**Background**
Our range for children from four years has an infrared hand remote but no character to go with it. Shops ask for an interactive remote-control toy robot: a small humanoid that walks, talks and fires soft discs from its mouth. We mould plastics and assemble toys by hand.

**Goals**
- Walk with visibly moving legs, turn, and glide at 0.1 m/s or more on a smooth indoor floor.
- Swing its arms as it walks. A child can also pose them, and forcing them must break nothing.
- Hold at least five discs and fire one every 1.5 s or faster.
- Speak, repeat a voice, and take eight commands on its body as well as those of the remote (38 kHz).

**Constraints**
- Volume: 100,000 a year.
- Size, ready to play: at most 340 mm high and 220 mm wide, for the shelf box.
- Mass with cells: at most 900 g.
- Supply: 6 V from household cells that a parent can change.
- EN 71-1 abuse: 110 N press, 90 N pull, 0.34 N m twist.
- Discs: less than 0.08 J each, and too large for the 31.7 mm small-parts cylinder.
- EN IEC 62115: the cells are reached only with a tool, and the fastener stays with its cover.
- Factory cost: at most 14 US dollars without cells.
- Tooling: no more than two side slides in a mould.
- Assembly: hand benches with screwdrivers and small presses. We can't weld plastics.

**Design reasoning**

**What the brief loads**

A 900 g robot weighs 8.8 N, so play loads are small. Abuse sizes the structure: 110 N down on the brow, 90 N on a toe or fist, and 0.34 N m on whatever turns. The cost limit rules out a motor at every joint.

**Walking without falling**

1. *Wheels in the feet.* A true biped stands on one foot. With the legs 46 mm from the middle, a hip must then hold 8.8 N × 46 mm = 0.41 N m, and the ankle much the same: four strong drives. I keep both soles down and put a geared motor in each foot. Run in turn they walk, together they glide, opposed they turn. One trunk motor would need shafts past every leg joint and couldn't steer.

2. *Legs as parallelograms.* A leg pinned only at hip and ankle lets the trunk topple; a fixed leg doesn't walk. Two steel bars per leg, 80 mm between eyes and 12 mm before and behind the pivots, keep each sole parallel to the pelvis. A rocker sends one leg back as the other goes forward, ±10°.
   - With 110 N on the brow, 50 mm ahead of the hips, a front bar takes 55 × 62 / 24 = 142 N. At 5 × 1.5 mm it buckles at about 450 N. The same bar in acetal would buckle near 6 N.
   - With 90 N on the toe's tip, the front bar takes 90 × 83 / 24 = 311 N, 33 mm out from the pelvis block. If nothing else shares that load, a 5 mm rod sees 830 MPa against a yield of 940. A 4 mm rod would see 1,620 MPa, so the bar rods are 5 mm, hardened. Behind its collar the rod then presses on the ABS pelvis block with 311 × 58 / 24 = 750 N over 5 × 2.5 mm: 60 MPa against a yield of about 45. The block needs thicker walls or a stronger plastic.

3. *Shells as covers.* Thigh and shin hide the bars. An 8 N spring, 18.3 mm from the knee pin, holds the knee straight with 0.15 N m.

**Foot drive**

4. Four 10:30 stages of module 0.5 give 81:1. At 95 rpm the 24 mm wheels run at 0.12 m/s.
   - Need: on an even stance at 900 g, tyres with a friction of 0.8 slip at 4.4 N × 0.8 × 12 mm = 0.042 N m at most, about the drive's rated 0.04. Level running asks less.
   - Available: the drive's peak is rated at 0.14 N m, and a fully stalled motor could give 3.6 mN m × 81 × 0.66 = 0.19 N m. A free robot's tyres slip first; one that is held down stalls its motor. The gears are sized to stand that, so there is no clutch.
   - The last wheel's tooth could see 0.192 / 0.0075 = 26 N. At 3.7 mm wide that is about 49 MPa against a yield of about 65; at the 1.5 mm of the other wheels it would be 120, too much for acetal. Repeated stalls are to be tested.

**Arms that give way**

5. A crank on each hip swings the arm against its leg, so the arms need no motor. Between lever and arm sits a sprung face with 18 detents: poses 20° apart, slipping at an estimated 0.15 N m. Holding an arm out asks about 0.02. A post in a notch ends the range.

6. A 90 N sideways pull on the fist loads the arm's screw with up to 90 × 107.5 / 10.5 = 920 N; its thread should hold an estimated 1,300. A 15 mm washer spreads it over the ABS.

**One motor for throwing and feeding**

7. A spring plunger at 0.08 J over 20 mm needs 8 N at full draw and a latch. Two rotors need another motor or more gears. I use one 20 mm rubber-rimmed rotor on its motor's shaft and a fixed soft bumper opposite. The 33.5 mm gap squeezes a 35 mm foam disc by 1.5 mm.
   - At 55 × 162 = 8,900 rpm the rim runs at 9.3 m/s. Even a 0.3 g disc leaving at that full speed has 0.013 J; rolling along the bumper, it leaves at about half the speed.

8. The rotor's pinion also drives the feed cam through 162:1, at 55 rpm. Feeding takes 2 N × 10 mm = 0.02 N m; the drive is rated at 0.06, and a slip clutch lets go at an estimated 0.12. The pusher's 20 mm stroke carries the lowest disc into the gap. Six discs lie in a tube under a hinged crown, held roughly flat by a loose spindle.

**Cells, boards and leads**

9. Four AA cells would run longer but add about 50 g and 4 mm of depth in the back. Four AAA cells fit a bay 44.6 mm high between shoulders and waist. The door's M2.5 screw is captive.

10. The main board stands in the trunk, with small boards behind the eight chest keys and the eyes. A dark polycarbonate visor passes the remote's infrared. A slide switch cuts the supply, each motor has a resettable fuse, and a shunt shows a stall.

11. Two wires climb each leg with slack at the pivots; the head's wires pass the hollow neck. Harmful plug swaps don't fit. The battery lead has a loop of over 80 mm, so the back can lie beside the front while it is plugged in.

**Making it at 100,000 a year**

- Shells, keys, deck, magazine: moulded ABS, mostly 1.6 to 2 mm walls, parted so that nothing needs more than two slides. Without plastic welding, the halves are screwed.
- Crown lid, visor, eyes, chest arc: moulded polycarbonate.
- Gears, gear cases, wheels, rollers, cranks, levers, hubs, cam, pusher: moulded acetal. The rotor is nylon, to run against acetal; the rocker is glass-filled nylon.
- Tyres and bumper: moulded TPE; the rotor's tyre is TPU. The key mat is pressed silicone.
- Leg bars: blanked steel, zinc-plated. Cell contacts: blanked spring steel, nickel-plated.
- Axles and rods: headed, knurled and hardened steel, with collars as press stops.
- Discs: die-cut foam.
- Springs: coiled spring steel. Boards: etched FR4 with placed components.
- Bought: three size-130 motors, speaker, microphone, switch, plain pins, screws, washers.

**Assembly and service**

1. Build the foot drives, closing each gear case round its leg bars; fit the wheels, then screw the drives into the soles.
2. Add bands, outer shins and thighs, springs, inner shins, insteps, inner thighs and hip cranks, laying in the motor leads.
3. Press the rods into the pelvis block, add the rocker, slide on the legs, clip them and glue the caps.
4. Close the arms round their fists and fit levers and springs.
5. Build the launcher and close the head round it. Load discs and spindle; pin the lid.
6. Fit keys and boards to the trunk front, then legs, arms and head. Plug in and close with five screws.
7. Add cells and door.

The same five screws reopen the trunk. Discs need only the lid.

**Check against the brief**

- Height and width: met, 305 and 190 mm, arms included and lid shut.
- Mass: met by estimate, 720 g; the steel parts may take it to about 800 g.
- Glide: met by calculation, 0.12 m/s. Walking and turning: to be tested.
- Arms swing and pose: met in layout; forcing them is to be tested.
- Discs: met by calculation: six, one every 1.1 s, under 0.03 J even at the motor's free speed, 35 mm across.
- Speech, voice, remote, eight commands: provided for; the boards' parts, with a 38 kHz receiver, and the software aren't in the model yet. Range and sound to be tested.
- 6 V, tool access, captive screw: met.
- Press, pull, twist: to be tested, once the pelvis block, which fails the pull by calculation, is strengthened. The bar rods have only 13% in hand, less what their knurls take, still to be worked out, and the visor may sink an estimated 0.4 mm under 110 N.
- Volume: cavities and bench hours have yet to be planned. Two slides: met as parted; the pelvis block and shoulder hubs need both.
- Assembly: nothing is welded, but trim is glued and leads are soldered; the factory must say whether its benches can.
- Cost: not costed; that must be done before release. Having only three motors, passive joints and drive parts shared by both feet serves it.

Weak spots, open until the buyer answers:
- Play in the bars lets the trunk lean about 1.2°.
- The wheels stand only 11.4 mm behind the hips. A robot pushed back tips about 4° before its heels, 2 mm off the floor, catch it.
- Moves are timed without encoders, so it drifts.
- With everything running, small cells give 1 A, so playing time will be short.

design.py (build123d, millimetres) builds the pieces and their assembly, and ends with product, the parts list, where each made piece names the folder of its shop programs. Its other words: bodies: what moves as one, the first standing still; joins: how the copies of a body hold; joints: a tree, each at 0 in the pose drawn; after: joints that move first; holds_by: the pair that keeps a setting, or hand, or load; lifts_off: kept on by its weight, or free to be pulled out; stops: copies that meet at the end of a range; loops: pins that close a linkage; couples: gears, screws, belts and cables; followers: pushed along until they touch; rolls: how it runs on the floor; springs: their two ends; cables: drawn only; order: each copy with the way it comes from, and how far; show: about six seconds of the product at work; comes_out: pulls right out; along: threaded on before the wire is fixed; pushed: stays until it is moved on; bends: pressed aside as the other moves; yearly: how many are made in a year; spec: the ratings, loads, sizes and flows of such a product; drives: what moves each axis; tools: tool points with their payload. Part 1 of 4:

FILE: design.py
"""Disc-firing remote-control toy robot, 305 high: moulded shells, a geared motor in each foot, linked legs and arms, a launcher in the head."""

import functools
import math
from bisect import bisect
from itertools import accumulate

from build123d import *


# The robot faces -y and +x is its own left. Hips, ankles and shoulders lie in y = 0.
# A row of a sculpted shell is (place along it, from, to, depth of each half, fullness): fullness 2 is an ellipse, 4 nearly square.

# ---------------------------------------------------------------- mouldings and fixings
WALL, THIN, RIB = 2.0, 1.6, 1.3
GAP, PLAY, PRESS, LIGHT_PRESS = 0.15, 0.2, 0.05, 0.03  # seam round an inlay; running play and interference on a diameter
SEAT, LEAD_IN = 0.05, 0.3  # play of a pin that lies captive between two blind holes; chamfer at the mouth of a bore
STRETCH = 0.97  # a soft ring's bore to its seat; it is drawn unstretched
DRAFT, SKIN_DRAFT, PIN_DRAFT, SHUT_DRAFT = 0.7, 1.2, 0.5, 3  # the last where the mould's halves shut on each other
CORNER, RIB_ROOT, EDGE_LAND = 0.7, 0.4, 0.6  # radii in the corners between walls and at the roots of ribs; the flat on an opening's slanted edge
RECESS, INLAY_PROUD, PEG_D, PEG_PLAY, PEG_SLOT = 0.7, 0.8, 3.0, 0.1, 0.3  # a far peg has this much more room to either side
FAR = 80  # reach of a cutter that runs out of the piece
SCREW_D, SCREW_LENGTH, PILOT, CLEAR, BOSS = 2.6, 8, 2.0, 2.9, 5.2  # thread-forming pan head screw 2.6 x 8
SMALL_D, SMALL_LENGTH, SMALL_PILOT, SMALL_CLEAR, SMALL_BOSS = 2.2, 6.5, 1.7, 2.5, 4.6  # the same, 2.2 x 6.5
LONG_SCREW_LENGTH = 10
HARD_PILOTS = (2.25, 1.9)  # for both screws in polycarbonate
WELL, WELL_BOSS, SPIGOT = 5.6, 8.2, 1.0  # screw well, its tube, and how far the mating boss enters it
WASHER = (3.2, 9, 0.8)  # ISO 7093 M3: bore, outside, thickness
PIN_D, GEAR_PIN_D, GEAR_PIN_LENGTH = 3, 2, 10  # ISO 2338
KNURL = 3  # length of a pin's straight knurl, which is drawn plain
BOARD = 1.6

# ---------------------------------------------------------------- axes
LEG_X, ANKLE_Z, KNEE_Y, KNEE_Z, HIP_Z, SHOULDER_Z = 46, 30, 4, 75, 110, 187
HEAD_Y, HEAD_Z = -9, 254
BAR_Y = 12  # two bars, this far before and behind hip and ankle, keep each foot level and carry the trunk
BAR_YS = (-BAR_Y, BAR_Y)
STRIDE, KNEE_FLEX = 10, 5
ARM_RAISED, ARM_DOWN, ARM_UP = 60, 20, 80

# ---------------------------------------------------------------- motor and gears
MOTOR_D, MOTOR_FLATS, MOTOR_LENGTH, MOTOR_EDGE = 20, 15, 25, 0.8  # size 130; the last is the radius of its drawn can
MOTOR_NOSE, MOTOR_TAIL, MOTOR_SHAFT = (6, 1.6), (10, 2), (2, 9.5)  # diameter, length
MOTOR_TAG = (7.5, 2, 1.5)  # solder tags: off the axis, width, height
MODULE, PINION_TEETH, WHEEL_TEETH, CAM_TEETH, PRESSURE_ANGLE = 0.5, 10, 30, 60, 20
SHIFT, BACKLASH, PINION_ADDENDUM, WHEEL_ADDENDUM = 0.25, 0.03, 0.95, 1.1
WHEEL_FACE, PINION_FACE, GEAR_STEP, END_PLAY = 1.5, 2.2, 2.0, 0.15
LAST_FACE = 3.7
GEAR_LENGTHS = (WHEEL_FACE + PINION_FACE, WHEEL_FACE + PINION_FACE, GEAR_STEP + LAST_FACE)
CENTRES = MODULE * (PINION_TEETH + WHEEL_TEETH) / 2 + 0.1
CAM_CENTRES = MODULE * (PINION_TEETH + CAM_TEETH) / 2 + 0.1
GEAR_BOSS, GEAR_BORE = 3.7, GEAR_PIN_D + 0.1
GATE_AT, GATE_POCKET = (4.8, 0), (2.6, 0.5)  # the gate's stub lies sunk in a wheel's back: diameter, depth
PINION_X, PINION_HUB, HUB_FLOOR = MOTOR_NOSE[1] + 1, 3.6, 0.9  # from the motor's face; a pressed hub is blind, and its floor stops it on the shaft

# ---------------------------------------------------------------- foot, about the middle of its leg
# Rows (z, toe, heel, half width, fullness of toe and heel, taper toward the heel).
SHOE = ((2, -71, 39, 33.5, 2.15, 4.2, 0.17), (14.5, -70.5, 38.5, 32.8, 2.15, 4.1, 0.17), (18, -68.5, 38, 32, 2.2, 4, 0.17), (22, -59, 37.5, 30.5, 2.4, 3.8, 0.17),
        (25, -48, 36.5, 27.5, 2.8, 3.6, 0.13), (27, -38, 35, 24.5, 3.2, 3.4, 0.07))
SOLE_Z, SOLE_TOP, SOLE_RIM = 2, 4, 4.6
SOLE_WELL = ((SOLE_TOP, -68, 36, 30.2, 2.15, 4.1, 0.17), (20, -68.3, 36.3, 30.5, 2.15, 4.1, 0.17))
BUMPER = ((-FAR, 16.5), (-46, 16.5, 6), (-44.5, SOLE_RIM), (FAR, SOLE_RIM), (FAR, -5), (-FAR, -5))  # the white toe, seen from the side
TOE_SEAM = (0.6, 0.3)
DOME = ((16, -61, -14, 22, 2.3, 2.3, -0.1), (23.5, -57.5, -15, 20.5, 2.3, 2.3, -0.1), (28, -52.5, -17, 18.5, 2.3, 2.3, -0.1), (31.5, -46, -21, 14.5, 2.2, 2.2, -0.1), (33.5, -38, -28, 6, 2, 2, 0))
TONGUE_PAD = ((0, -50), (9, -48), (14, -42), (14, -34), (0, -28))  # raised oval on the instep
SHIN_ROOM = ((9, -37.2, 28, 22.9, 3.3, 3.6, 0), (40, -36.9, 27.7, 22.6, 3.3, 3.6, 0))  # the opening in which the shin rocks
COLLAR = ((12, -39.3, 30, 25, 3.3, 3.6, 0), (39, -38.3, 29, 24, 3.3, 3.6, 0))
COLLAR_LINE = ((-FAR, 37), (-38, 37), (-18, 27.5), (0, 27.5), (0, -5), (FAR, -5), (FAR, FAR), (-FAR, FAR))
WING = ((-31, 30), (-30, 25.5), (-23, 20.5), (-11, 15), (-11, 30))  # the instep's tail, lying on the band
WING_THICK, HEM_NOTCH = 1.3, ((-30, 28), (-18.5, 23.8), (0, 23.8), (0, 30), (-30, 30))  # the notch lets the shin in from the side
BAND_WINDOW = (17, -50.5, -30)  # under the instep: half width, from, to
INSTEP_SCREWS, INSTEP_SEAT = ((13, -46), (-13, -46)), 17
BAND_SCREWS, BAND_SEAT = ((14, 30.5), (-14, 30.5)), 12
ROLLER_Y, ROLLER_D, ROLLER_WIDTH, ROLLER_X = -59.5, 14, 5, 4.5
ROLLER_LUG, ROLLER_PIN, ROLLER_WELL = (7.3, 10.3), 20, 4.6
WHEEL_D, RIM_D, WHEEL_X, WHEEL_WIDTH, WHEEL_FLANGE, AXLE_D = 24, 19, 13.9, 5, 0.9, 3
AXLE_Z, MOTOR_Y = WHEEL_D / 2, -29
AXLE_Y, AXLE_LENGTH = MOTOR_Y + 4 * CENTRES, 2 * (WHEEL_X + WHEEL_WIDTH - HUB_FLOOR)
AXLE_END_D, AXLE_COLLAR = 2.5, (4, 1)  # the wheels' seats, which the gear passes freely; the collar that stops the gear
GEAR_YS = [MOTOR_Y + k * CENTRES for k in (1, 2, 3)]
CASE_X = (-1.4, 1.0, 11.5, 13.3)  # outside of the lid, split, floor of the case, its outside
CASE_R, CASE_WALL, EAR_LENGTH, HOOD_LENGTH, LID_SPIGOT = 9.9, 1.5, 7.5, 12, 3.5
GEAR_XS = [CASE_X[1] + 0.3 + k * GEAR_STEP for k in range(4)]
GEAR_PIN_XS = [-0.4 + 1.35 * k for k in range(3)]
CASE_SCREWS = ((MOTOR_Y - 15, AXLE_Z), (AXLE_Y + 12.5, AXLE_Z), (-22, 24.5))
CASE_TABS, LID_TAB, TAB_Z, TAB_WIDTH = ((16.7, -30), (16.7, -10)), (-9.5, -10), 10, 7
TOWER_X, TOWER_R, TOWER_BOSS, SHELF_Z = (1.0, 3.9), 4.2, 6.4, 24
ANKLE_SLOT = 0.3  # the shin's pin sinks 0.27 in the tower as the knee bends

# ---------------------------------------------------------------- shin and thigh, about the middle of their leg
SHIN = ((18, -36, 27, 22, 22, 3.2, 3.5), (35, -36, 26.5, 22, 22, 3.2, 3.5), (47, -34, 21.5, 20.5, 20.5, 3.2, 3.6), (58, -31, 17, 18.8, 18.8, 3.2, 3.8),
        (68, -28.5, 15, 17.5, 17.5, 3.2, 3.8), (73, -26.5, 14.5, 16.8, 16.8, 3.2, 3.8), (KNEE_Z, -24, 14, 15.5, 15.5, 3.2, 3.8))
SHIN_HEM = ((-50, 31.3), (-36, 31.3), (-18, 25.3), (0, 25.3), (20, 28.4), (40, 28.4), (40, 0), (-50, 0))  # its lower edge at the seam, inside the foot
KNEECAP, KNEECAP_PROUD = ((-45, 59.5), (-26, 60, 10), (-17, 69, 6), (-17, 73), (-45, 73)), 1.2
LOBE_R, LOBE_X, ANKLE_DISC_R, ANKLE_DISC_X, LOBE_GAP = 18.3, (12, 20, 24.5, 27.5), 11.5, 29.4, 0.6
ANKLE_PIN, KNEE_PIN, BAR_PIN, PIVOT_BOSS = 40, 30, 10, 6.4
BARREL_R, BARREL_X, KNUCKLE_R, BARREL_DISH = 7.8, (9, 18.5), 6.2, (5.2, 0.4)
SHIN_SCREWS, SHIN_PEG = ((-23.5, 68), (19.3, 41)), (-27, 43)
# Each eye has 0.1 of play and each bar pin 0.05: 0.5 over the bars' 24 is 1.2 degrees of lean. A bar buckles at 450 N
BAR_WIDTH, BAR_THICK, BAR_OFFSET, BAR_EYE, BAR_PLAY = 5, 1.5, 3.3, 2.4, 0.1
BAR_NECK = (1.8, 8.5, 4)  # from an eye to the shank: from, to, radius
BAR_SLOT, BAR_WINGS = (67, 85), (5.6, 8.3)  # the rear bar's way through the knee's seam, from and to; reach of the wings between and behind the upper eyes
KNEE_SPRING = (0.6, 4.2, 25, 21.5)
SPRING_Y, SPRING_ZS, SPRING_PEG, SPRING_ROOM = -14.3, (60, 91), 2.6, 2.4  # its pegs in shin and thigh
KNEE_WINDOW = (-17, -3.5, 6)  # for spring, front bar and wires: from, to, half width
THIGH = ((KNEE_Z, -20, 13, 14, 14, 3.2), (85, -20.5, 15, 15, 15.5, 3), (98, -20.5, 17.5, 16, 17, 2.5), (110, -19.5, 19.5, 16, 16.3, 2.2),
         (120, -16.5, 16.5, 13, 12, 2.1), (126.5, -10.5, 10.5, 8, 6.5, 2.1), (129.5, -4, 4, 3, 2.5, 2))
TONGUE_X, TONGUE_Y, TONGUE_Z = 10, -18.6, 78.8  # the narrow foot of the thigh, which stands on the shin
HUB_R, HUB_X, HUB_GAP = 17.2, 19.7, 0.8  # the drum that enters the pelvis; its end, from the robot's middle; the gap round it
THIGH_SCREWS = ((0, 122.2), (0.5, 88))
CRANK_SCREWS, WIRE_HOLE, WIRE_HOLE_D = ((7.3, 7.3), (-7.3, 7.3)), (0, -9.7), 8  # from the hip axis; a two-way JST PH plug passes the hole
HIP_CLIP, HIP_CLIP_X = (8.6, 0.4), 13.1  # push-on washer under the cap: outside, thickness; the floor that it bears on
THIGH_CAP = ((0, 120.5), (-8, 118.5), (-14, 112), (-16.3, 104), (-14, 98.5), (-4, 97.5), (6, 99), (9, 105), (6, 114.5))
CAP_PEGS = ((-8, 103), (-7.5, 114.7))

# ---------------------------------------------------------------- pelvis linkage and shoulders
BLOCK_X, BLOCK_Y, BLOCK_Z, BLOCK_RIDGE = 14.2, (-17.5, 17.5), (103.5, 117), (11.7, 1.5)
CRADLE_Z, BLOCK_WEB = (98, 127.4), 2.5
ROD_D, ROD_LENGTH, HIP_BOSS = 4, 122, 7.4
BAR_ROD_D, BAR_ROD_LENGTH = 5, 103
ROD_POINT, ROD_COLLAR = (2, 4), (1.5, 1)  # tip and length of the points that find the bars' eyes; what a collar adds to its rod, and its length
COLLAR_X, BLOCK_WALL = BLOCK_X - ROD_COLLAR[1], 3.5
CRANK_THICK, CRANK_DISC, CRANK_ARM, CRANK_R, CRANK_PIN = 2.7, 16.3, 4.8, 43, 4
CRANK_X = HUB_X - CRANK_THICK
ROCKER_R, ROCKER_ARM, ROCKER_HUB, ROCKER_POST, ROCKER_THICK = 20, 18.4, 10.5, 5.8, 4  # its height over the hips, its half length
LEVER_X, LEVER_HUB, LEVER_SLOT = (24, 27), 10.5, (33.3, 35.6)
JOURNAL_D, STUB_D, STUB_X, HUB_BOSS = 16, 6.4, 14.5, 6
FLANGE_R, FLANGE_X = 13.5, 29.5  # the hub's flange lies behind the shoulder rib, and takes a pull on the arm
# The lever's post stands in a notch of that flange. With the stride's 12.2 degrees an arm reaches -32.2 and 92.2, 2 mm clear of the thigh's cap and the ear;
# forced further, it comes to lie on them before the lever yields.
STOP_HALF, ARM_MIDDLE = 14, (ARM_UP - ARM_DOWN) / 2
DETENTS, DETENT_HIGH, DETENT_R = 18, 0.8, (7.6, 10.2)  # they slip at about 0.15 N m, seven times what the swinging arm asks
SHOULDER_SPRING = (0.9, 9, 4, 13)  # wire, outside, active coils, free length
SHOULDER_RIB_X, SHOULDER_RIB_Z, TRUNK_SIDE = 30.4, (176, 198), 43.2
HIP_RIB_X, HIP_RIB_Z, HIP_WEB_Z = HUB_X + 0.3, (112, 133.5), 129.2
SEAT_X, CUFF_R, CUP_X, KEY_R, KEY_DS = 47.3, 19.8, 51, 7.6, (3.2, 2.4)  # the face that the arm is screwed to, the collar round it, and two unlike keys
ARM_WASHER = (3.2, 15, 1.5)  # it clamps the arm's whole flat to the hub: 90 N sideways on the fist pulls the screw with 830 N, and its thread holds 1300

# ---------------------------------------------------------------- arm, in its parting plane: x toward the fist, y toward the elbow
ARM_X, ARM_SPLAY, ARM_LEAN = 61, 27.5, 15  # that plane: where it cuts the shoulder axis, its tilt, and the slope of the line it tilts about
HUB_TURN = ARM_MIDDLE - ARM_LEAN  # from arm to hub, so that one hub serves both sides
BALL, BALL_R = (-1.5, 1), 17.5
UPPER_ARM = ((-2, 7), (15, 35), 14.5, 9.5)  # from, to, radii
SLEEVE = (0.55, 0.6)  # the shoulder's sleeve: its share of the upper arm, and its step
FOREARM_AT, FOREARM_TURN = (12, 37), -8
FOREARM = ((0, 0), (2, 6.5), (9, 13), (20, 17.3), (33, 19), (40, 18.9))  # along, radius
CUFF_STEP, CUFF_END, CUFF_RIM = 0.7, (75, 17.3), (46, 70.5)  # the cuff is cut aslant: short at the palm, long over the back of the hand
WRIST, WRIST_SIZE, WRIST_CORNER, WRIST_FLANGE = 41.5, (28, 27), 9, 16
ARM_SCREWS = ((0.5, 20), (34, 25))
PALM_LENGTH, FINGER_PITCH, FINGER_LENGTHS, FINGER_SPAN = 26, 5.9, (38.5, 41, 40.5, 38), (-13.2, 9.5)
THUMB = (-10.1, -1.5, 7.5, 12, 32)  # place, size, length

# ---------------------------------------------------------------- trunk
TRUNK = tuple((z, -wide, wide, front, rear, n) for z, wide, front, rear, n in (
    (88, 15, 15, 12, 2.3), (90, 22, 22, 18, 2.3), (97, 28.5, 30, 24, 2.3), (110, 34.5, 35, 27, 2.2), (124, 37.5, 38, 27.5, 2.1), (136, 36.5, 41, 27, 2.1), (146, 39, 45.5, 27.5, 2.15),
    (160, 42, 49.3, 28, 2.25), (176, 43, 49.7, 28, 2.3), (192, 43, 47.7, 27.5, 2.4), (202, 41.7, 43, 25, 2.45), (207, 38, 33, 20, 2.5), (209, 31, 26, 16, 2.5)))
TRUNK_SCREWS = (((20.5, 201), -15), ((-20.5, 201), -15), ((31, 144.5), -8), ((-31, 144.5), -8), ((0, 96.5), -8))  # (x, z), y of the joint
CHEST_ARC = ((0, 202.5), (10, 201.7), (19, 198.5), (28, 191), (33.5, 182.7), (35, 176.8), (33.5, 173.6), (31, 174.5), (25.5, 182), (16.5, 189.8), (8, 192.8), (0, 193.5))
CHEST_LAMPS, LAMP_WINDOW, ARC_PEGS = ((15, 195), (-15, 195)), 5.5, ((0, 198), (28, 185), (-28, 185))
BELLY = ((50, 160.5), (24.8, 159), (22.5, 150.5), (17, 143), (9.7, 139), (11.8, 130), (30, 132), (50, 138))  # the sunk panel beside the breastplate
BELT = ((0, 130), (6, 130.5), (14, 132.7), (28, 135.4), (42, 139), (42, 134.5), (27, 128.4), (17, 125.4), (12.6, 121.5), (11, 113), (6.5, 107), (0, 105))
BELT_GROW = 0.3  # what the draft takes off it again
BUCKLE = ((0, 122.6), (3, 122.7), (6.2, 122.9), (5.6, 115.7), (3.4, 111.7), (0, 110.5))
REAR_BELT = ((0, 131.5), (14, 131.8), (25, 132.8), (29, 131), (26, 127.8), (14, 126), (0, 125.5))
BELT_PEGS, REAR_BELT_PEGS = ((0, 126.3), (16.5, 129.4), (-16.5, 129.4)), ((15, 129), (-15, 129))
KEYS_Z, KEY_RING, KEY_COUNT = 162, 17.3, 7
CENTRE_KEY, ROUND_KEY, SECTOR_KEY = 17, 11, (14, 20.6, 19)  # diameters; radii and half angle
CENTRE_KEY_Y, ROUND_KEY_Y, SECTOR_KEY_Y = (-51.5, -45.8), (-51, -43.5), (-47.8, -39.5)  # face, flange
KEY_FLANGE, KEY_WALL, KEY_STEM, KEY_TRAVEL, KEY_FOOT_Y = (0.7, 1), 1.2, 2.8, 0.8, -38.5
MAT_THICK, MAT_DOME, MAT_PRELOAD, PILL = 0.8, (7.5, 4, 2.2), 0.2, (3, 0.5)  # dome: foot, top, height; its carbon pill
KEY_BOARD_Y = KEY_FOOT_Y + MAT_DOME[2] + MAT_THICK
KEY_BOARD = ((9, 140, 3), (21, 149, 3), (23.5, 162), (27, 165, 2), (27, 174, 2), (20, 182), (19, 198, 2))  # its left half
KEY_BOARD_SCREWS = ((23.5, 170), (-23.5, 170), (0, 189))
MAIN_BOARD_Y = -26.5
MAIN_BOARD = ((17, 129, 3), (18, 135.5), (24.5, 139), (25, 149.5), (31.5, 151, 2), (31.5, 173, 2), (26, 175), (26, 192, 3))  # its left half
MAIN_BOARD_SCREWS = ((27.5, 155.5), (-27.5, 155.5), (0, 133))
NECK_X, NECK_Y, NECK_Z, NECK_FLANGE = 12, (-21, 7), (204.6, 206.4, TRUNK[-1][0] + 0.25), 2.5  # flange from, to; collar
CELL_D, CELL_LENGTH, CELL_PITCH, CELL_Y = 10.3, 44.3, 11, 23.4  # AAA (IEC R03)
CELL_ZS = [148.5 + k * CELL_PITCH for k in range(4)]
BAY_X, BAY_Y, BAY_Z = 25.1, (18, 29), (142.7, 187.3)
PACK_Z, DOOR_TOP, DOOR_HOOKS, HOOK, DOOR_SCREW = (134.5, 194), 188.9, (12, -12), (7, 2.4), (0, 139.2)
# The door's screw is captive (EN IEC 62115): ISO 7045 M2.5 x 10 in a brass insert, with a retaining washer that rides in a pocket of the door
DOOR_THREAD, DOOR_SCREW_LENGTH, DOOR_SCREW_HEAD, INSERT, RETAINER, DOOR_POCKET = 2.5, 10, (5, 2.1), (3.5, 4), (5, 0.5), (5.4, 4.7)
DOOR_SEAT = BAY_Y[1] + DOOR_POCKET[1] + THIN
SHELF = (9.5, -8, 137.5, 4)  # the battery lead's loop lies on it, above the rocker: half width, front edge, floor, height of its cheeks
PACK_FOOT = (7, 141.3)  # half width at its foot; height at which it has its full width
CONTACT_THICK, CONTACT_WIDTH, CONTACT_HIGH, TANG, BARB = 0.5, 9, 9.5, (3.5, 5.5), 0.3
CELL_SPRING = (0.5, 6.5, 3, 9)  # wire, outside, active coils, free length
SWITCH_Z, SWITCH_Y, SWITCH_SCREWS, SWITCH_TRAVEL = 121.5, 18, 9.5, 3  # 3 A slide switch
SWITCH_PLATE, SWITCH_BODY, SWITCH_KNOB = (23, 7.3, 0.5), (14, 7.3, 7), (3, 3, 10)

# ---------------------------------------------------------------- head, about its own middle
HEAD_SIDE = ((0, -44.7, 48, 49.5, 46, 2.7, 2.25), (14, -44, 47.3, 48.3, 45, 2.7, 2.25), (28, -41.5, 44.5, 44.7, 42, 2.55, 2.2), (39, -37.3, 39, 39, 37.5, 2.35, 2.15),
             (46, -33, 33.3, 33.5, 33, 2.15, 2.05), (49.5, -30.3, 30.3, 30.3, 30.3, 2, 2))
HEAD = (*((-r[0], *r[1:]) for r in HEAD_SIDE[:0:-1]), *HEAD_SIDE)
HEAD_SCREWS = (((41, 27), 0), ((-41, 27), 0), ((17.5, -35.5), -13), ((-17.5, -35.5), -13))  # (x, z), y of the joint
VISOR = ((0, 31.8), (8, 32.4), (16, 34.6), (23.5, 38.3), (31, 34), (37.5, 26), (42.3, 14), (44, -0.5), (41.5, -14.5), (34.5, -22.5), (23, -27), (11, -29), (0, -29.5))
BROW, BROW_PROUD = ((0, 30), (16, 32.5), (24, 37), (29, 42), (31, 56), (0, 56)), 1
VISOR_SCREWS, VISOR_LUG_Y = ((35, 2), (-35, 2)), -33.3
VISOR_LEDGE, VISOR_LEDGE_Y = (6, 30, 34), -37.6  # behind the brow, it carries the visor's top edge: half width, bottom, top; its face
MOUTH, MOUTH_Y = (21.5, -15.2, -8.2), -38  # half width, bottom, top; where its throat ends
EYES, EYE_D, EYE_RINGS, EYE_Y = ((21, 14), (-21, 14)), 20, (3.8, 5.8, 8.8), -35
EYE_SCALLOPS = (8, 12, 8.8)  # inside the outer ring: count, how far out their centres lie, diameter
EYE_SCREWS, EYE_BOARD = ((6.3, 10), (-6.3, 10)), ((27, -1.5, 2), (27, 20, 2), (10, 28, 2))  # the board's left half
CHIN_HOLE, MIC_D, MIC_HIGH, MIC_Y = (0, -34.2, 2), 6, 2.7, -29.5
MIC_FUNNEL = (5.5, 15)  # from the chin's hole to the microphone: length, taper
EAR_X, EAR_R, EAR_HIGH, EAR_CAP_R, EAR_CAP_HIGH = 49.5, 29.5, 8.3, 19, 3.2
EAR_BOSS = ((7, 2), 30.3, 48.8, 3.5)  # the swell behind each ear: middle (y, z), radius, face, blend
LID = ((0, -27.5), (10, -26), (18.5, -21), (25, -12), (28.5, 0), (29.5, 12), (28, 22), (21, 27.5), (10, 30), (0, 30.3))
LID_TAB_SIZE, LID_THICK, CROWN_HOLE = (4.5, 2.5), 2, 38.5
LID_STRAP, LID_HEEL = ((21, 46.3), (30.5, 42)), (3.6, 14)  # its middle line; length and angle of the stop
HINGE_Y, HINGE_Z, HINGE_R, HINGE_X, HINGE_PIN, LID_OPEN = 35.5, 38.5, 2.5, (6.8, 10.4), 20, 90
HINGE_RING, HINGE_GAP = 1.5, 1.2  # cord of the O-rings that brake the lid, and their room
SPEAKER_D, SPEAKER_Z, SPEAKER_Y, SPEAKER_RIM, SPEAKER_MAGNET = 29, 11, 33.5, 2.5, (14, 3)
SPEAKER_SCREWS, GRILLE = ((17.7, SPEAKER_Z), (-17.7, SPEAKER_Z)), ((0, 1), (5, 6), (10, 12))  # radius and count of each ring of holes

# ---------------------------------------------------------------- launcher, about the head's middle
DISC_D, DISC_HOLE, DISC_THICK, DISC_COUNT, MAGAZINE_D, MAGAZINE_TOP = 35, 14, 5, 6, 37, 40.5
SPINDLE_D, SPINDLE_TOP, SPINDLE_SPIGOT = 12.4, 47.5, 3  # it runs through the discs' holes and keeps them within 20 degrees of flat
DECK_Z, PLATE, TRACK_HIGH = -14.8, 1.8, 6.2
TRACK_X, TRACK_END, HOLD_DOWN = 19.3, 35.5, (17.2, 9)  # wider than the magazine's foot, so no ledge is left; where the ribs over the pusher begin
COVER_Z = DECK_Z + TRACK_HIGH
DECK = ((22, -37.8), (31, -33, 4), (41, -23, 4), (42, -15), (46.7, -15), (46.7, 15), (40, 15), (28, 31, 6), (16, 40, 2))  # its left half
COVER = ((22, -37.8), (31, -33, 4), (41, -23, 4), (41, 0, 4), (29, 22, 4), (16, 40, 2))
COVER_SCREWS, COVER_DOWELS = ((25, 17), (-25, 17), (36, -4), (-27, -29)), ((32, 7), (-33, -14))
ROTOR_AT, ROTOR_D, ROTOR_RIM, ROTOR_HUB, NIP = (27, -20), 20, 16.5, 6.6, 33.5
BUMPER_D, BUMPER_POST = 9, 4
BUMPER_AT = (ROTOR_AT[0] - ROTOR_D / 2 - NIP - BUMPER_D / 2, ROTOR_AT[1])
TRAIN = 3 * CENTRES + CAM_CENTRES
CAM_AT = (0, ROTOR_AT[1] + math.sqrt(TRAIN**2 - ROTOR_AT[0] ** 2))
TRAIN_WAY = math.degrees(math.atan2(CAM_AT[1] - ROTOR_AT[1], -ROTOR_AT[0]))
FEED_GEARS = [tuple(a + (b - a) * k * CENTRES / TRAIN for a, b in zip(ROTOR_AT, CAM_AT)) for k in (1, 2, 3)]
FEED_ZS = [-27 + k * GEAR_STEP for k in range(4)]
FEED_PIN_ZS = [-29 + 1.6 * k for k in range(3)]
FEED_FLOOR, FEED_SCREWS = -28.2, ((26.7, 4), (4, -11.5))
LOOM_HOLE, LOOM_THROAT = ((-32, 10), 9), (127, 4)  # the wires are laid in through the throat: its way and width
THROW, CAM_PIN, CAM_JOURNAL = 10, 4, 6
# Slip clutch: two spring arms of the cam hold their noses in the notches of its gear. They let go at 0.12 N m, six times what a disc asks and a third of the stalled motor.
CLUTCH_WEB, CLUTCH_R, CLUTCH_NOTCHES, CLUTCH_NOSE = 1.4, 12.3, 12, 0.7
CLUTCH_ARM, CLUTCH_SPAN = 1.6, (30, 98)  # its thickness; degrees from the crank pin to its root and its end
PUSHER_X, PUSHER_Y, PUSHER_THICK = TRACK_X - PLAY, (19.7, 39), 4.4  # drawn back, it stands 0.8 behind the magazine's bore, so that the next disc drops
MOTOR_CLAMP, MOTOR_SLEEVE = (ROTOR_AT[0] + 2, ROTOR_AT[1] + 10.5), 14


# ================================================================ features
def slope(angle):
    return math.tan(math.radians(angle))


def polar(radius, angle, centre=(0, 0)):
    return centre[0] + radius * math.cos(math.radians(angle)), centre[1] + radius * math.sin(math.radians(angle))


def point(axis, a, b, along):
    """A point of a sketch that lies across that axis: (y, z) for X, (x, z) for Y, (x, y) for Z."""
    return Vector({"X": (along, a, b), "Y": (a, along, b), "Z": (a, b, along)}[axis])


def across(axis, along=0.0):
    return Plane(point(axis, 0, 0, along), z_dir=point(axis, 0, 0, 1))


def oblong(a0, a1, b0, b1, radius=0):
    (a0, a1), (b0, b1) = sorted((a0, a1)), sorted((b0, b1))
    return (a0, b0, radius), (a1, b0, radius), (a1, b1, radius), (a0, b1, radius)


def stadium(p, q, radius):
    """The outline of a slot with its centres at p and q."""
    way = math.degrees(math.atan2(q[1] - p[1], q[0] - p[0]))
    return tuple((*polar(radius * math.sqrt(2), way + turn, end), radius) for end, turn in ((q, -45), (q, 45), (p, 135), (p, 225)))


def flipped(points):
    return tuple((-p[0], *p[1:]) for p in points)


def symmetric(half):
    return (*half, *(p for p in flipped(half)[::-1] if p[0]))


def outline(axis, points, along, grow=0.0, corners=None):
    """A closed wire, set out by grow. A point's third number rounds its corner; with corners, the wire is a curve that is sharp only at those points."""
    spots = [Vector(p[0], p[1]) for p in points]
    hand = math.copysign(1, sum(p.cross(q).Z for p, q in zip(spots, spots[1:] + spots[:1])))
    ways = [(q - p).normalized() for p, q in zip(spots, spots[1:] + spots[:1])]
    normals = [Vector(w.Y, -w.X) * hand for w in ways]
    spots = [p + (m + n) * (grow / (1 + m.dot(n))) for p, m, n in zip(spots, normals[-1:] + normals, normals)]
    place = lambda p: point(axis, p.X, p.Y, along)
    if corners is not None:
        sharp = [k for k, p in enumerate(points) if (abs(p[0]), p[1]) in corners]
        if not sharp:
            return Wire([Edge.make_spline([place(p) for p in spots], periodic=True)])
        runs = [[place(p) for p in (spots * 2)[i : j + 1]] for i, j in zip(sharp, [*sharp[1:], sharp[0] + len(spots)])]
        return Wire([Edge.make_spline(run) if len(run) > 2 else Edge.make_line(*run) for run in runs])
    turns = []
    for given, p, u, v in zip(points, spots, ways[-1:] + ways, ways):
        radius = max(given[2] + grow * math.copysign(1, u.cross(v).Z * hand), 0.1) if given[2:] and given[2] else 0
        half = math.radians(u.get_angle(v)) / 2
        turns.append([place(q) for q in (p - u * radius * math.tan(half), p + (v - u).normalized() * radius * (1 / math.cos(half) - 1), p + v * radius * math.tan(half))] if radius else [place(p)])
    edges = []
    for turn, following in zip(turns, turns[1:] + turns[:1]):
        edges += [Edge.make_three_point_arc(*turn)] if len(turn) > 1 else []
        edges += [Edge.make_line(turn[-1], following[0])] if (turn[-1] - following[0]).length > 1e-4 else []
    return Wire(edges)


def pad(axis, points, tip, root, draft=DRAFT, grow=0.0, corners=None):
    """An outline extruded along the axis: true at tip, and wider by its draft toward root."""
    if not draft:
        return Solid.extrude(Face(outline(axis, points, tip, grow, corners)), point(axis, 0, 0, root - tip))
    return Solid.make_loft([outline(axis, points, tip, grow, corners), outline(axis, points, root, grow + abs(root - tip) * slope(draft), corners)], ruled=True)


def posts(axis, spots, diameter, tip, root, draft=DRAFT):
    """Round bosses or cored holes: that diameter at tip, and wider by their draft toward root."""
    planes = [Plane(point(axis, *spot, tip), z_dir=point(axis, 0, 0, root - tip)) for spot in spots]
    length = abs(root - tip)
    return [Solid.make_cone(diameter / 2, diameter / 2 + length * slope(draft), length, plane) if draft else Solid.make_cylinder(diameter / 2, length, plane) for plane in planes]


def bores(axis, spots, diameter, start, end):
    return posts(axis, spots, diameter, start, end, 0)


def cored(axis, spots, diameter, mouth, end):
    """Deep holes: that diameter at the mouth, and narrower by the pin's draft toward the end."""
    return posts(axis, spots, diameter, mouth, end, -PIN_DRAFT)


def lead_ins(axis, spots, diameter, mouth, way):
    """Chamfers at the mouths of bores that run from there toward way."""
    return posts(axis, spots, diameter - 0.1, mouth + way * (LEAD_IN + 0.05), mouth - way * 0.1, 45)


def wedge(way, half, reach=FAR / 2):
    """The outline of an angle about the origin: half to either side of way."""
    return ((0, 0), *(polar(reach, way + k * half) for k in (-1, 0, 1)))


def turned(profile, axis=Axis.Z):
    """A profile of (radius, height) points revolved about an axis."""
    face = Face(outline("Y", profile, 0))
    return Plane(axis.position, z_dir=axis.direction) * Solid.revolve(face, 360, Axis.Z)


def cut(*tools):
    add([solid for tool in tools for solid in (tool if isinstance(tool, list) else [tool])], mode=Mode.SUBTRACT)


def join(*tools):
    add([solid for tool in tools for solid in (tool if isinstance(tool, list) else [tool])])


def face_at(part, spot):
    return min(part.faces(), key=lambda face: face.distance_to(spot))


def roots(face):
    """The edges round all that stands on a face."""
    return [edge for loop in face.inner_wires() for edge in loop.edges()]


def level_edges(part, axis, level):
    """The edges that lie in the plane across the axis at that level."""
    return part.edges().filter_by(lambda edge: all(abs((edge @ t).dot(point(axis, 0, 0, 1)) - level) < 1e-4 for t in (0, 0.5, 1)))


def keep_half(axis, side):
    split(bisect_by=across(axis), keep=Keep.TOP if side > 0 else Keep.BOTTOM)


def depth(body, axis, spot, side):
    """Where a line along the axis through spot leaves the body on that side."""
    line = Axis(point(axis, *spot, 0), point(axis, 0, 0, side))
    return side * max(hit.dot(line.direction) for hit, _ in body.find_intersection_points(line))


def pilots(room, axis, spots, side, start, diameter=PILOT, sink=0.0):
    """Pilot holes from start, cored down to the level of the wall, or sink into it."""
    return [hole for spot in spots for hole in cored(axis, [spot], diameter, start, depth(room, axis, spot, side) + side * sink)]


def mirrored(shape, about=Plane.YZ):
    with BuildPart() as part:
        add(shape)
        mirror(about=about, mode=Mode.REPLACE)
    return part.part


# ================================================================ sculpted bodies
def between(keys, values, key):
    i = min(max(bisect(keys, key), 1), len(keys) - 1)
    t = (key - keys[i - 1]) / (keys[i] - keys[i - 1])
    return [a + (b - a) * t for a, b in zip(values[i - 1], values[i])]


def spaced(points, count, size=2):
    run = [0, *accumulate(math.dist(a[:size], b[:size]) for a, b in zip(points, points[1:]))]
    return [between(run, points, run[-1] * k / count) for k in range(count + 1)]


@functools.cache
def faired(rows, count=240, blend=8):
    """Many rows on fair curves through the given ones, which never overshoot them."""
    steps = [math.hypot(b[0] - a[0], max(abs(v - u) for u, v in zip(a[1:5], b[1:5]))) for a, b in zip(rows, rows[1:])]
    rates = [[(v - u) / h for u, v in zip(a, b)] for a, b, h in zip(rows, rows[1:], steps)]
    slopes = [rates[0], *([2 * p * q / (p + q) if p * q > 0 else 0 for p, q in zip(a, b)] for a, b in zip(rates, rates[1:])), rates[-1]]
    starts, out = [0, *accumulate(steps)], []
    for i in range(count + 1):
        k = min(bisect(starts, starts[-1] * i / count), len(steps)) - 1
        h, t = steps[k], (starts[-1] * i / count - starts[k]) / steps[k]
        out.append([(1 + 2 * t) * (1 - t) ** 2 * a + t * (1 - t) ** 2 * h * p + t * t * (3 - 2 * t) * b + t * t * (t - 1) * h * q for a, b, p, q in zip(rows[k], rows[k + 1], slopes[k], slopes[k + 1])])
    for _ in range(3):
        past = lambda end, near: [[2 * a - b for a, b in zip(end, row)] for row in near]
        longer = past(out[0], out[blend:0:-1]) + out + past(out[-1], out[-2 : -2 - blend : -1])
        out = [[sum(column) / len(column) for column in zip(*longer[i : i + 2 * blend + 1])] for i in range(count + 1)]
    return out


def grown(rows, grow, open_start, count):
    """Evenly spaced rows of the body that lies grow outside the given one."""
    fine, lines = faired(rows), []
    for column, way in ((1, -1), (2, 1), (3, 1), (4, 1)):
        line = []
        for a, row, b in zip([fine[0], *fine], fine, [*fine[1:], fine[-1]]):
            run, rise = b[0] - a[0], b[column] - a[column]
            moved = (row[0] - way * grow * rise / math.hypot(run, rise), row[column] + way * grow * run / math.hypot(run, rise))
            line += [moved] if not line or moved[0] > line[-1][0] + 1e-4 else []
        lines.append(([p[0] for p in line], [p[1:] for p in line]))
    along = [row[0] for row in fine]
    first, last = along[0] - (abs(grow) / 2 if open_start else grow), along[-1] + grow
    places = [first + (last - first) * (s - along[0]) / (along[-1] - along[0]) for s in along]
    return spaced([[s, *(between(*line, s)[0] for line in lines), *row[5:]] for s, row in zip(places, fine)], count, 5)


def arch(n, m, count=60):
    """Half a superellipse from (-1, 0) to (1, 0), of fullness n and then m."""
    turns = [math.pi / 4 * (1 - math.cos(math.pi * k / count)) for k in range(count + 1)]
    quarter = lambda power: [(abs(math.cos(t)) ** (2 / power), math.sin(t) ** (2 / power)) for t in turns]
    return [(-u, v) for u, v in quarter(n)[:-1]] + quarter(m)[::-1]


@functools.cache
def half_body(rows, axes, side, grow=0.0, open_start=False, count=22):
    """One half of a shell's outer body, or of what lies grow outside it, with draft. axes: along the rows, across them, the pull. A skirt runs on past the parting."""
    sink, skirt, steps = 0.5, 25, 14
    first, last = rows[0][0], rows[-1][0]

    def place(s, a, b):
        lean = slope(SKIN_DRAFT) * b * (first + last - 2 * s) / (last - first)
        return Vector(*(dict(zip(axes, (s + lean, a, side * b)))[k] for k in "XYZ"))

    wires = []
    for s, a0, a1, minus, plus, *n in grown(rows, grow, open_start, count):
        mid, half, high = (a0 + a1) / 2, (a1 - a0) / 2, (plus if side > 0 else minus) + sink
        lean = slope(SKIN_DRAFT) * high
        spots = spaced([(mid + (half - lean * v) * u, high * v - sink) for u, v in arch(n[0], n[-1])], steps)
        step = sum(map(math.dist, spots, spots[1:])) / steps
        ways = [(place(s, mid + 2 * lean, way * high) - place(s, mid, 0)).normalized() * step for way in (1, -1)]
        ends = [place(s, *p) for p in (spots[-1], (a1, -skirt), (a0, -skirt), spots[0])]
        wires.append(Wire([Edge.make_spline([place(s, *p) for p in spots], ways, parameters=list(range(steps + 1)), scale=False), *map(Edge.make_line, ends, ends[1:])]))
    return Solid.make_loft(wires)


@functools.cache
def stacked_body(rows, grow=0.0, count=16):
    """A body of level sections that is open below, or what lies grow outside it."""
    steps, wires = 16, []
    for z, y0, y1, wide, _, n, m, taper in grown(tuple((*r[:4], *r[3:]) for r in rows), grow, True, count if len(rows) > 2 else 1):
        spots = spaced([(wide * v * (1 - taper * u), (y0 + y1) / 2 + (y1 - y0) / 2 * u) for u, v in arch(n, m)], steps)[::-1]
        ring = [(0, y1), *spots[1:-1], (0, y0), *flipped(spots[-2:0:-1])]
        wires.append(Wire([Edge.make_spline([(x, y, z) for x, y in ring], periodic=True, parameters=list(range(2 * steps + 1)))]))
    return Solid.make_loft(wires)


def head_body(side, grow=0.0):
    return half_body(HEAD, "XZY", side, grow)


def trunk_body(side, grow=0.0):
    return half_body(TRUNK, "ZXY", side, grow, count=30)


def thigh_body(side, grow=0.0):
    return half_body(THIGH, "ZYX", side, grow, open_start=True)


def shin_body(side, grow=0.0):
    return half_body(SHIN, "ZYX", side, grow, open_start=True)


def screw_wells(axis, spots, side, joint=0.0, diameter=WELL, floor=THIN):
    """The wells of the half on that side, down to the floor that the screw's head bears on."""
    return posts(axis, spots, diameter, joint + side * floor, side * FAR)


# ================================================================ gears and motor
def teeth(count, shift):
    """An involute spur gear's outline, with a tooth on +x."""
    pitch, angle = MODULE * count / 2, math.radians(PRESSURE_ANGLE)
    base, tip, root = pitch * math.cos(angle), pitch + MODULE * ((PINION_ADDENDUM if shift > 0 else WHEEL_ADDENDUM) + shift), pitch - MODULE * (1.25 - shift)
    involute = lambda a: math.tan(a) - a
    half = lambda r: math.degrees((MODULE * (math.pi / 2 + 2 * shift * math.tan(angle)) - BACKLASH) / (2 * pitch) + involute(angle) - involute(math.acos(min(base / r, 1))))
    radii = (root, (root + pitch) / 2, (pitch + tip) / 2 - 0.1, tip)
    with BuildSketch() as gear:
        with BuildLine():
            for turn in (360 * k / count for k in range(count)):
                rise, fall = [polar(r, turn - half(r)) for r in radii], [polar(r, turn + half(r)) for r in radii[::-1]]
                Spline(rise)
                Line(rise[-1], fall[0])
                Spline(fall)
                Line(fall[-1], polar(root, turn + 360 / count - half(root)))
        make_face()
    return gear.sketch


def wheel_and_pinion(length):
    with BuildPart() as part:
        extrude(teeth(WHEEL_TEETH, -SHIFT), WHEEL_FACE)
        extrude(teeth(PINION_TEETH, SHIFT), length)
        Hole(GEAR_BORE / 2)
        cut(lead_ins("Z", [(0, 0)], GEAR_BORE, length, -1), posts("Z", [GATE_AT], GATE_POCKET[0], GATE_POCKET[1], -0.1, 20))
    return part.part


def make_compound_gear():
    return wheel_and_pinion(GEAR_LENGTHS[0])


def make_last_gear():
    return wheel_and_pinion(GEAR_LENGTHS[2])


def make_motor_pinion():
    bore, shaft_end = MOTOR_SHAFT[0] - PRESS, MOTOR_SHAFT[1] - PINION_X
    with BuildPart() as part:
        extrude(teeth(PINION_TEETH, SHIFT), WHEEL_FACE + PINION_FACE)
        join(posts("Z", [(0, 0)], PINION_HUB, shaft_end + HUB_FLOOR, WHEEL_FACE))
        cut(bores("Z", [(0, 0)], bore, 0, shaft_end), lead_ins("Z", [(0, 0)], bore, 0, 1))
    return part.part


def make_axle_gear():
    with BuildPart() as part:
        extrude(teeth(WHEEL_TEETH, -SHIFT), LAST_FACE)
        Hole((AXLE_D - PRESS) / 2)
        cut(lead_ins("Z", [(0, 0)], AXLE_D - PRESS, 0, 1))
    return part.part


def motor_section(grow=0.0):
    with BuildSketch() as section:
        Circle(MOTOR_D / 2 + grow)
        Rectangle(2 * MOTOR_D, MOTOR_FLATS + 2 * grow, mode=Mode.INTERSECT)
    return section.sketch


def make_motor_case():
    off, wide, high = MOTOR_TAG
    with BuildPart() as part:
        extrude(motor_section(), -MOTOR_LENGTH)
        fillet(level_edges(part, "Z", 0), MOTOR_EDGE)
        join(bores("Z", [(0, 0)], MOTOR_NOSE[0], 0, MOTOR_NOSE[1]), bores("Z", [(0, 0)], MOTOR_TAIL[0], -MOTOR_LENGTH, -MOTOR_LENGTH - MOTOR_TAIL[1]))
        with BuildSketch(Plane.XY.offset(-MOTOR_LENGTH)):
            with GridLocations(2 * off, 0, 2, 1):
                Rectangle(0.4, wide)
        extrude(amount=-high)
        cut(bores("Z", [(0, 0)], MOTOR_SHAFT[0] + 0.06, MOTOR_NOSE[1], -MOTOR_LENGTH), bores("Z", [(0, 0)], MOTOR_FLATS - 2, -2, 3 - MOTOR_LENGTH))
    return part.part


def make_motor_armature():
    with BuildPart() as part:
        join(bores("Z", [(0, 0)], MOTOR_SHAFT[0], MOTOR_SHAFT[1], 0.1 - MOTOR_LENGTH), bores("Z", [(0, 0)], MOTOR_FLATS - 2.8, -2.1, 3.1 - MOTOR_LENGTH))
    return part.part


# ================================================================ standard parts
def screw(diameter, length):
    """A thread-forming pan head screw with a cross recess."""
    head, high = 1.9 * diameter, 0.83 * diameter
    with BuildPart() as part:
        add(turned(((0, -length), (0.1 * diameter, -length), (diameter / 2, 0.8 * diameter - length), (diameter / 2, 0), (head / 2, 0), (head / 2, 0.58 * high), (0.33 * head, high), (0, high))))
        with BuildSketch(Plane.XY.offset(high)):
            Rectangle(diameter, diameter / 5)
            Rectangle(diameter / 5, diameter)
        extrude(amount=-high / 2, mode=Mode.SUBTRACT)
    return part.part


def dowel(diameter, length):
    with BuildPart() as part:
        Cylinder(diameter / 2, length, align=(Align.CENTER, Align.CENTER, Align.MIN))
        chamfer(part.edges().filter_by(GeomType.CIRCLE), diameter / 10)
    return part.part


def ring(outside, bore, high):
    with BuildPart() as part:
        with BuildSketch():
            Circle(outside / 2)
            Circle(bore / 2, mode=Mode.SUBTRACT)
        extrude(amount=high)
    return part.part


def make_screw():
    return screw(SCREW_D, SCREW_LENGTH)


def make_long_screw():
    return screw(SCREW_D, LONG_SCREW_LENGTH)


def make_small_screw():
    return screw(SMALL_D, SMALL_LENGTH)


def make_washer():
    return ring(WASHER[1], WASHER[0], WASHER[2])


def make_arm_washer():
    return ring(ARM_WASHER[1], ARM_WASHER[0], ARM_WASHER[2])


def make_hip_clip():  # its teeth are drawn as a plain bore
    return ring(HIP_CLIP[0], ROD_D - PRESS, HIP_CLIP[1])


def make_hinge_ring():
    with BuildPart() as part:
        Torus((GEAR_PIN_D + HINGE_RING) / 2, HINGE_RING / 2)
    return part.part


def make_gear_pin():
    return dowel(GEAR_PIN_D, GEAR_PIN_LENGTH)


def make_roller_pin():
    """Also the lid's hinge pin; knurled at z = 0, the end that goes in last."""
    return dowel(GEAR_PIN_D, ROLLER_PIN)


def make_bar_pin():
    return dowel(PIN_D, BAR_PIN)


def make_knee_pin():
    return dowel(PIN_D, KNEE_PIN)


def make_ankle_pin():
    return dowel(PIN_D, ANKLE_PIN)


# ================================================================ foot drive
CASE_OUTLINE = stadium((MOTOR_Y, AXLE_Z), (AXLE_Y, AXLE_Z), CASE_R)
TOWER_Y, BAR_PINS = BAR_Y + TOWER_R, [(y, ANKLE_Z) for y in BAR_YS]
TOWER = ((-TOWER_Y, AXLE_Z + CASE_R - 1), (AXLE_Y, AXLE_Z + CASE_R - 1), (TOWER_Y, AXLE_Z + CASE_R - 2.1), (TOWER_Y, ANKLE_Z + TOWER_R, TOWER_R), (-TOWER_Y, ANKLE_Z + TOWER_R, TOWER_R))
CASE_EARS = [stadium(spot, (min(max(spot[0], MOTOR_Y - CASE_R + 1.5), AXLE_Y + CASE_R - 1.5), min(spot[1], AXLE_Z + CASE_R - 1.5)), BOSS / 2) for spot in CASE_SCREWS]


def case_tab(spot, root):
    """A foot of the gear case, and the open slot for its screw."""
    x, y = spot
    tip = x + math.copysign(BOSS / 2, x)
    foot = pad("X", oblong(y - TAB_WIDTH / 2, y + TAB_WIDTH / 2, TAB_Z + 0.05, TAB_Z + WALL - 0.05), tip, root, 0.5)
    return foot.cut(pad("Z", stadium(spot, (2 * tip - x, y), CLEAR / 2), 0, 2 * TAB_Z, 0))


def ankle_slot():
    return pad("X", stadium((0, ANKLE_Z - ANKLE_SLOT), (0, ANKLE_Z), (PIN_D + PLAY) / 2), -FAR, FAR, 0)

def make_gear_case():
    _, split_x, floor, outside = CASE_X
    with BuildPart() as part:
        add(pad("X", CASE_OUTLINE, split_x, outside, -DRAFT))
        join([pad("X", ear, split_x + EAR_LENGTH, split_x) for ear in CASE_EARS], pad("X", TOWER, *TOWER_X[::-1]), posts("X", BAR_PINS, PIVOT_BOSS, TOWER_BOSS, TOWER_X[0] + 1))
        cut(pad("X", CASE_OUTLINE, floor, split_x - 1, grow=-CASE_WALL - 0.1))
        fillet(level_edges(part, "X", floor), CORNER)
        for y, x, length, pin in zip(GEAR_YS, GEAR_XS, GEAR_LENGTHS, GEAR_PIN_XS):
            join(posts("X", [(y, AXLE_Z)], GEAR_BOSS, x + length + END_PLAY, floor + 1))
            cut(bores("X", [(y, AXLE_Z)], GEAR_PIN_D + SEAT, split_x, pin + GEAR_PIN_LENGTH + 0.1), lead_ins("X", [(y, AXLE_Z)], GEAR_PIN_D + SEAT, x + length + END_PLAY, 1))
        join([case_tab(spot, outside - 1) for spot in CASE_TABS], posts("X", [(AXLE_Y, AXLE_Z)], PIVOT_BOSS, WHEEL_X - PLAY, outside - 1))
        cut(bores("X", [(AXLE_Y, AXLE_Z)], AXLE_D + PLAY, 0, FAR), lead_ins("X", [(AXLE_Y, AXLE_Z)], AXLE_D + PLAY, floor, 1), ankle_slot(), cored("X", CASE_SCREWS, PILOT, split_x, outside))
        cut(bores("X", BAR_PINS, PIN_D + SEAT, 0, BAR_PIN / 2 + 0.1), lead_ins("X", BAR_PINS, PIN_D + SEAT, TOWER_X[0], 1))
    return part.part


def make_gear_case_lid():
    outside, split_x, _, _ = CASE_X
    motor_face = Plane((outside, MOTOR_Y, AXLE_Z), (0, 1, 0), (-1, 0, 0))
    rim, tip = CASE_R - CASE_WALL - 0.05, split_x + LID_SPIGOT
    with BuildPart() as spigots:  # two half rings, which enter the case before the pins reach their holes
        for y, way in ((MOTOR_Y, -1), (AXLE_Y, 1)):
            half_ring = turned(((rim - RIB, split_x - 1), (rim, split_x - 1), (rim - 0.05, tip - 0.5), (rim - 0.45, tip), (rim - RIB + 0.05, tip)), Axis((0, y, AXLE_Z), (1, 0, 0)))
            add(half_ring.intersect(pad("X", oblong(y + way, y + way * FAR, 0, FAR), tip + 1, outside)))
    with BuildPart() as part:
        join(pad("X", CASE_OUTLINE, split_x, outside, 0), [pad("X", ear, split_x, outside, 0) for ear in CASE_EARS])
        join(pad("X", TOWER, -TOWER_X[1], -TOWER_X[0]), pad("X", oblong(-TOWER_Y - 0.2, TOWER_Y + 0.2, AXLE_Z + CASE_R - 2.4, SHELF_Z), -TOWER_X[0] - 1, split_x, 0))
        join(spigots.part, posts("X", BAR_PINS, PIVOT_BOSS, -TOWER_BOSS, -TOWER_X[0] - 1), posts("X", [(AXLE_Y, AXLE_Z)], PIVOT_BOSS, PLAY - WHEEL_X, outside + 1), case_tab(LID_TAB, outside + 1))
        with BuildPart():
            extrude(motor_face * motor_section(RIB + 0.3), HOOD_LENGTH, taper=DRAFT)
            extrude(motor_face.offset(HOOD_LENGTH) * motor_section(0.2), -HOOD_LENGTH, taper=DRAFT, mode=Mode.SUBTRACT)
            cut(pad("X", oblong(-FAR, FAR, 0, AXLE_Z - 5), outside, -FAR))
        cut(posts("X", [(GEAR_YS[0], AXLE_Z)], 2 * GATE_AT[0] + GATE_POCKET[0], GEAR_XS[0] + WHEEL_FACE - GEAR_STEP, tip))  # the first wheel has as much room behind it as the others
        for y, x, pin in zip(GEAR_YS, GEAR_XS, GEAR_PIN_XS):
            join(posts("X", [(y, AXLE_Z)], GEAR_BOSS, x - END_PLAY, split_x - 1, 0.5))
            cut(bores("X", [(y, AXLE_Z)], GEAR_PIN_D + SEAT, pin - 0.1, FAR), lead_ins("X", [(y, AXLE_Z)], GEAR_PIN_D + SEAT, x - END_PLAY, -1))
        cut(posts("X", [(AXLE_Y, AXLE_Z)], PIN_D + PLAY, -WHEEL_X, 2 * split_x, PIN_DRAFT), ankle_slot(), bores("X", CASE_SCREWS, CLEAR, -FAR, FAR), bores("X", [(MOTOR_Y, AXLE_Z)], MOTOR_NOSE[0] + 0.1, -FAR, FAR))
        cut(bores("X", BAR_PINS, PIN_D + SEAT, 0, -BAR_PIN / 2 - 0.1), lead_ins("X", BAR_PINS, PIN_D + SEAT, -TOWER_X[0], -1), lead_ins("X", [(AXLE_Y, AXLE_Z)], AXLE_D + 2 * PLAY, split_x, -1))
    return part.part


def axle_profile():
    """(radius, place from the middle)."""
    seat, shaft, collar, end = AXLE_END_D / 2, AXLE_D / 2, AXLE_COLLAR[0] / 2, AXLE_LENGTH / 2
    tip = ((shaft, WHEEL_X - 0.5), (seat, WHEEL_X), (seat, end - LEAD_IN), (seat - LEAD_IN, end), (0, end))
    return (*((r, -x) for r, x in tip[::-1]), (shaft, GEAR_XS[3] - AXLE_COLLAR[1]), (collar, GEAR_XS[3] - AXLE_COLLAR[1]), (collar, GEAR_XS[3]), (shaft, GEAR_XS[3]), *tip)


def make_axle():
    """Knurled under the wheels and the gear."""
    with BuildPart() as part:
        add(turned(axle_profile()))
    return part.part


def make_wheel():
    bore, hub, rim, floor = (AXLE_END_D - PRESS) / 2, AXLE_END_D / 2 + THIN, RIM_D / 2, WHEEL_WIDTH - HUB_FLOOR
    with BuildPart() as part:
        add(turned(((bore + LEAD_IN, 0), (rim + 0.8, 0), (rim + 0.8, WHEEL_FLANGE), (rim, WHEEL_FLANGE), (rim - 0.05, WHEEL_WIDTH), (rim - RIB, WHEEL_WIDTH), (rim - RIB - 0.1, THIN, 0.4), (hub + 0.1, THIN, 0.4),
                    (hub, WHEEL_WIDTH), (0, WHEEL_WIDTH), (0, floor), (bore, floor), (bore, LEAD_IN))))
    return part.part


def soft_ring(seat, outside, low, high):
    with BuildPart() as part:
        add(turned(((STRETCH * seat / 2, low), (outside / 2, low, 0.5), (outside / 2, high, 0.5), (STRETCH * seat / 2, high))))
    return part.part


def make_tyre():
    return soft_ring(RIM_D, WHEEL_D, WHEEL_FLANGE, WHEEL_WIDTH)


def make_roller():
    bore, hub, rim = (GEAR_PIN_D + PLAY) / 2, GEAR_PIN_D / 2 + RIB, ROLLER_D / 2
    with BuildPart() as part:
        add(turned(((bore, 0), (rim, 0), (rim - 0.05, ROLLER_WIDTH, 0.5), (rim - THIN, ROLLER_WIDTH), (rim - THIN - 0.1, THIN, 0.4), (hub + 0.1, THIN, 0.4), (hub, ROLLER_WIDTH), (bore, ROLLER_WIDTH))))
    return part.part


# ================================================================ foot shells
def roller_way(side):
    """The well through the inner side of the toe, and the holes behind it, that take the rollers' pin."""
    axis = [(ROLLER_Y, ROLLER_D / 2)]
    return posts("X", axis, ROLLER_WELL, side * ROLLER_LUG[1], side * FAR, 0.5) + bores("X", axis, GEAR_PIN_D - LIGHT_PRESS, side * (ROLLER_LUG[1] + 1), -side * ROLLER_PIN / 2 - side * 0.1)


def sole(side):
    """side: where the other foot stands."""
    wheels, tail = WHEEL_X + WHEEL_WIDTH + 0.6, CASE_X[0] - MOTOR_LENGTH
    with BuildPart() as part:
        add(stacked_body(SHOE))
        add(pad("X", BUMPER, -FAR, FAR, 0), mode=Mode.INTERSECT)
        cut(stacked_body(SOLE_WELL))
        cut(pad("X", ((SHOE[0][1] + TOE_SEAM[1], 0), (SHOE[1][1] + TOE_SEAM[1], SHOE[1][0]), (SHOE[2][1] + TOE_SEAM[1], SHOE[2][0] + 1), (-FAR, SHOE[2][0] + 1), (-FAR, 0)), -TOE_SEAM[0] / 2, TOE_SEAM[0] / 2, 0))
        # Bosses, lugs, the motor's bed and the windows for wheels and gear case
        join(posts("Z", INSTEP_SCREWS, WELL_BOSS, INSTEP_SEAT, SOLE_TOP - 1), posts("Z", BAND_SCREWS, WELL_BOSS, BAND_SEAT, SOLE_TOP - 1), posts("Z", (*CASE_TABS, LID_TAB), BOSS, TAB_Z, SOLE_TOP - 1))
        join([pad("Z", oblong(k * ROLLER_LUG[0], k * (ROLLER_LUG[1] + 0.7), ROLLER_Y - 3, ROLLER_Y + 3), ROLLER_D / 2 + 3, SOLE_TOP - 1) for k in (1, -1)])
        join(pad("Z", oblong(-THIN, THIN, ROLLER_Y - 3, ROLLER_Y + 3), ROLLER_D / 2 + 3, SOLE_TOP - 1))
        join(pad("Z", oblong(-RIB, CASE_X[1] - 0.2, ROLLER_Y + 2, MOTOR_Y - CASE_R - 0.6), AXLE_Z - BOSS / 2, SOLE_TOP - 1))  # the keel takes the rollers' load to the gear case's front ear
        join([pad("Z", oblong(x, x + RIB, MOTOR_Y - 6, MOTOR_Y + 6), AXLE_Z - MOTOR_FLATS / 2, SOLE_TOP - 1, 0) for x in (tail + 2, tail + 10)])
        join(pad("Z", oblong(tail - 0.1 - THIN, tail - 0.1, MOTOR_Y - 5, MOTOR_Y + 5), AXLE_Z - MOTOR_TAIL[0] / 2 - 0.2, SOLE_TOP - 1, 0))
        cut(pad("Z", oblong(-wheels, wheels, AXLE_Y - 10.5, AXLE_Y + 10.5, 1), 0, SOLE_TOP + 1, 0), pad("Z", oblong(CASE_X[0] - PLAY, CASE_X[3] + PLAY, MOTOR_Y - 7, AXLE_Y), 0, SOLE_TOP + 1, 0))
        cut([pad("Z", oblong(k * (THIN + 0.15), k * (ROLLER_LUG[0] - 0.1), ROLLER_Y - 7, ROLLER_Y + 7), 0, SOLE_TOP + 1, 0) for k in (1, -1)])
        cut(posts("Z", INSTEP_SCREWS, WELL, INSTEP_SEAT - THIN, 0), posts("Z", BAND_SCREWS, WELL, BAND_SEAT - THIN, 0), bores("Z", INSTEP_SCREWS + BAND_SCREWS, CLEAR, 0, FAR))
        cut(cored("Z", (*CASE_TABS, LID_TAB), PILOT, TAB_Z, SOLE_Z + 1.2), roller_way(side))
    return part.part


def make_left_sole():
    return sole(-1)


def make_right_sole():
    return sole(1)


def lobe_seat(grow=0.0):
    return bores("X", [(0, ANKLE_Z)], 2 * (LOBE_R + LOBE_GAP + grow), -FAR, FAR)


def lobe_ledges(thick):
    """The wall of the band under each ankle."""
    return [ledge for k in (1, -1) for ledge in bores("X", [(0, ANKLE_Z)], 2 * (LOBE_R + LOBE_GAP + thick), k * (LOBE_X[1] + 1), k * FAR)]
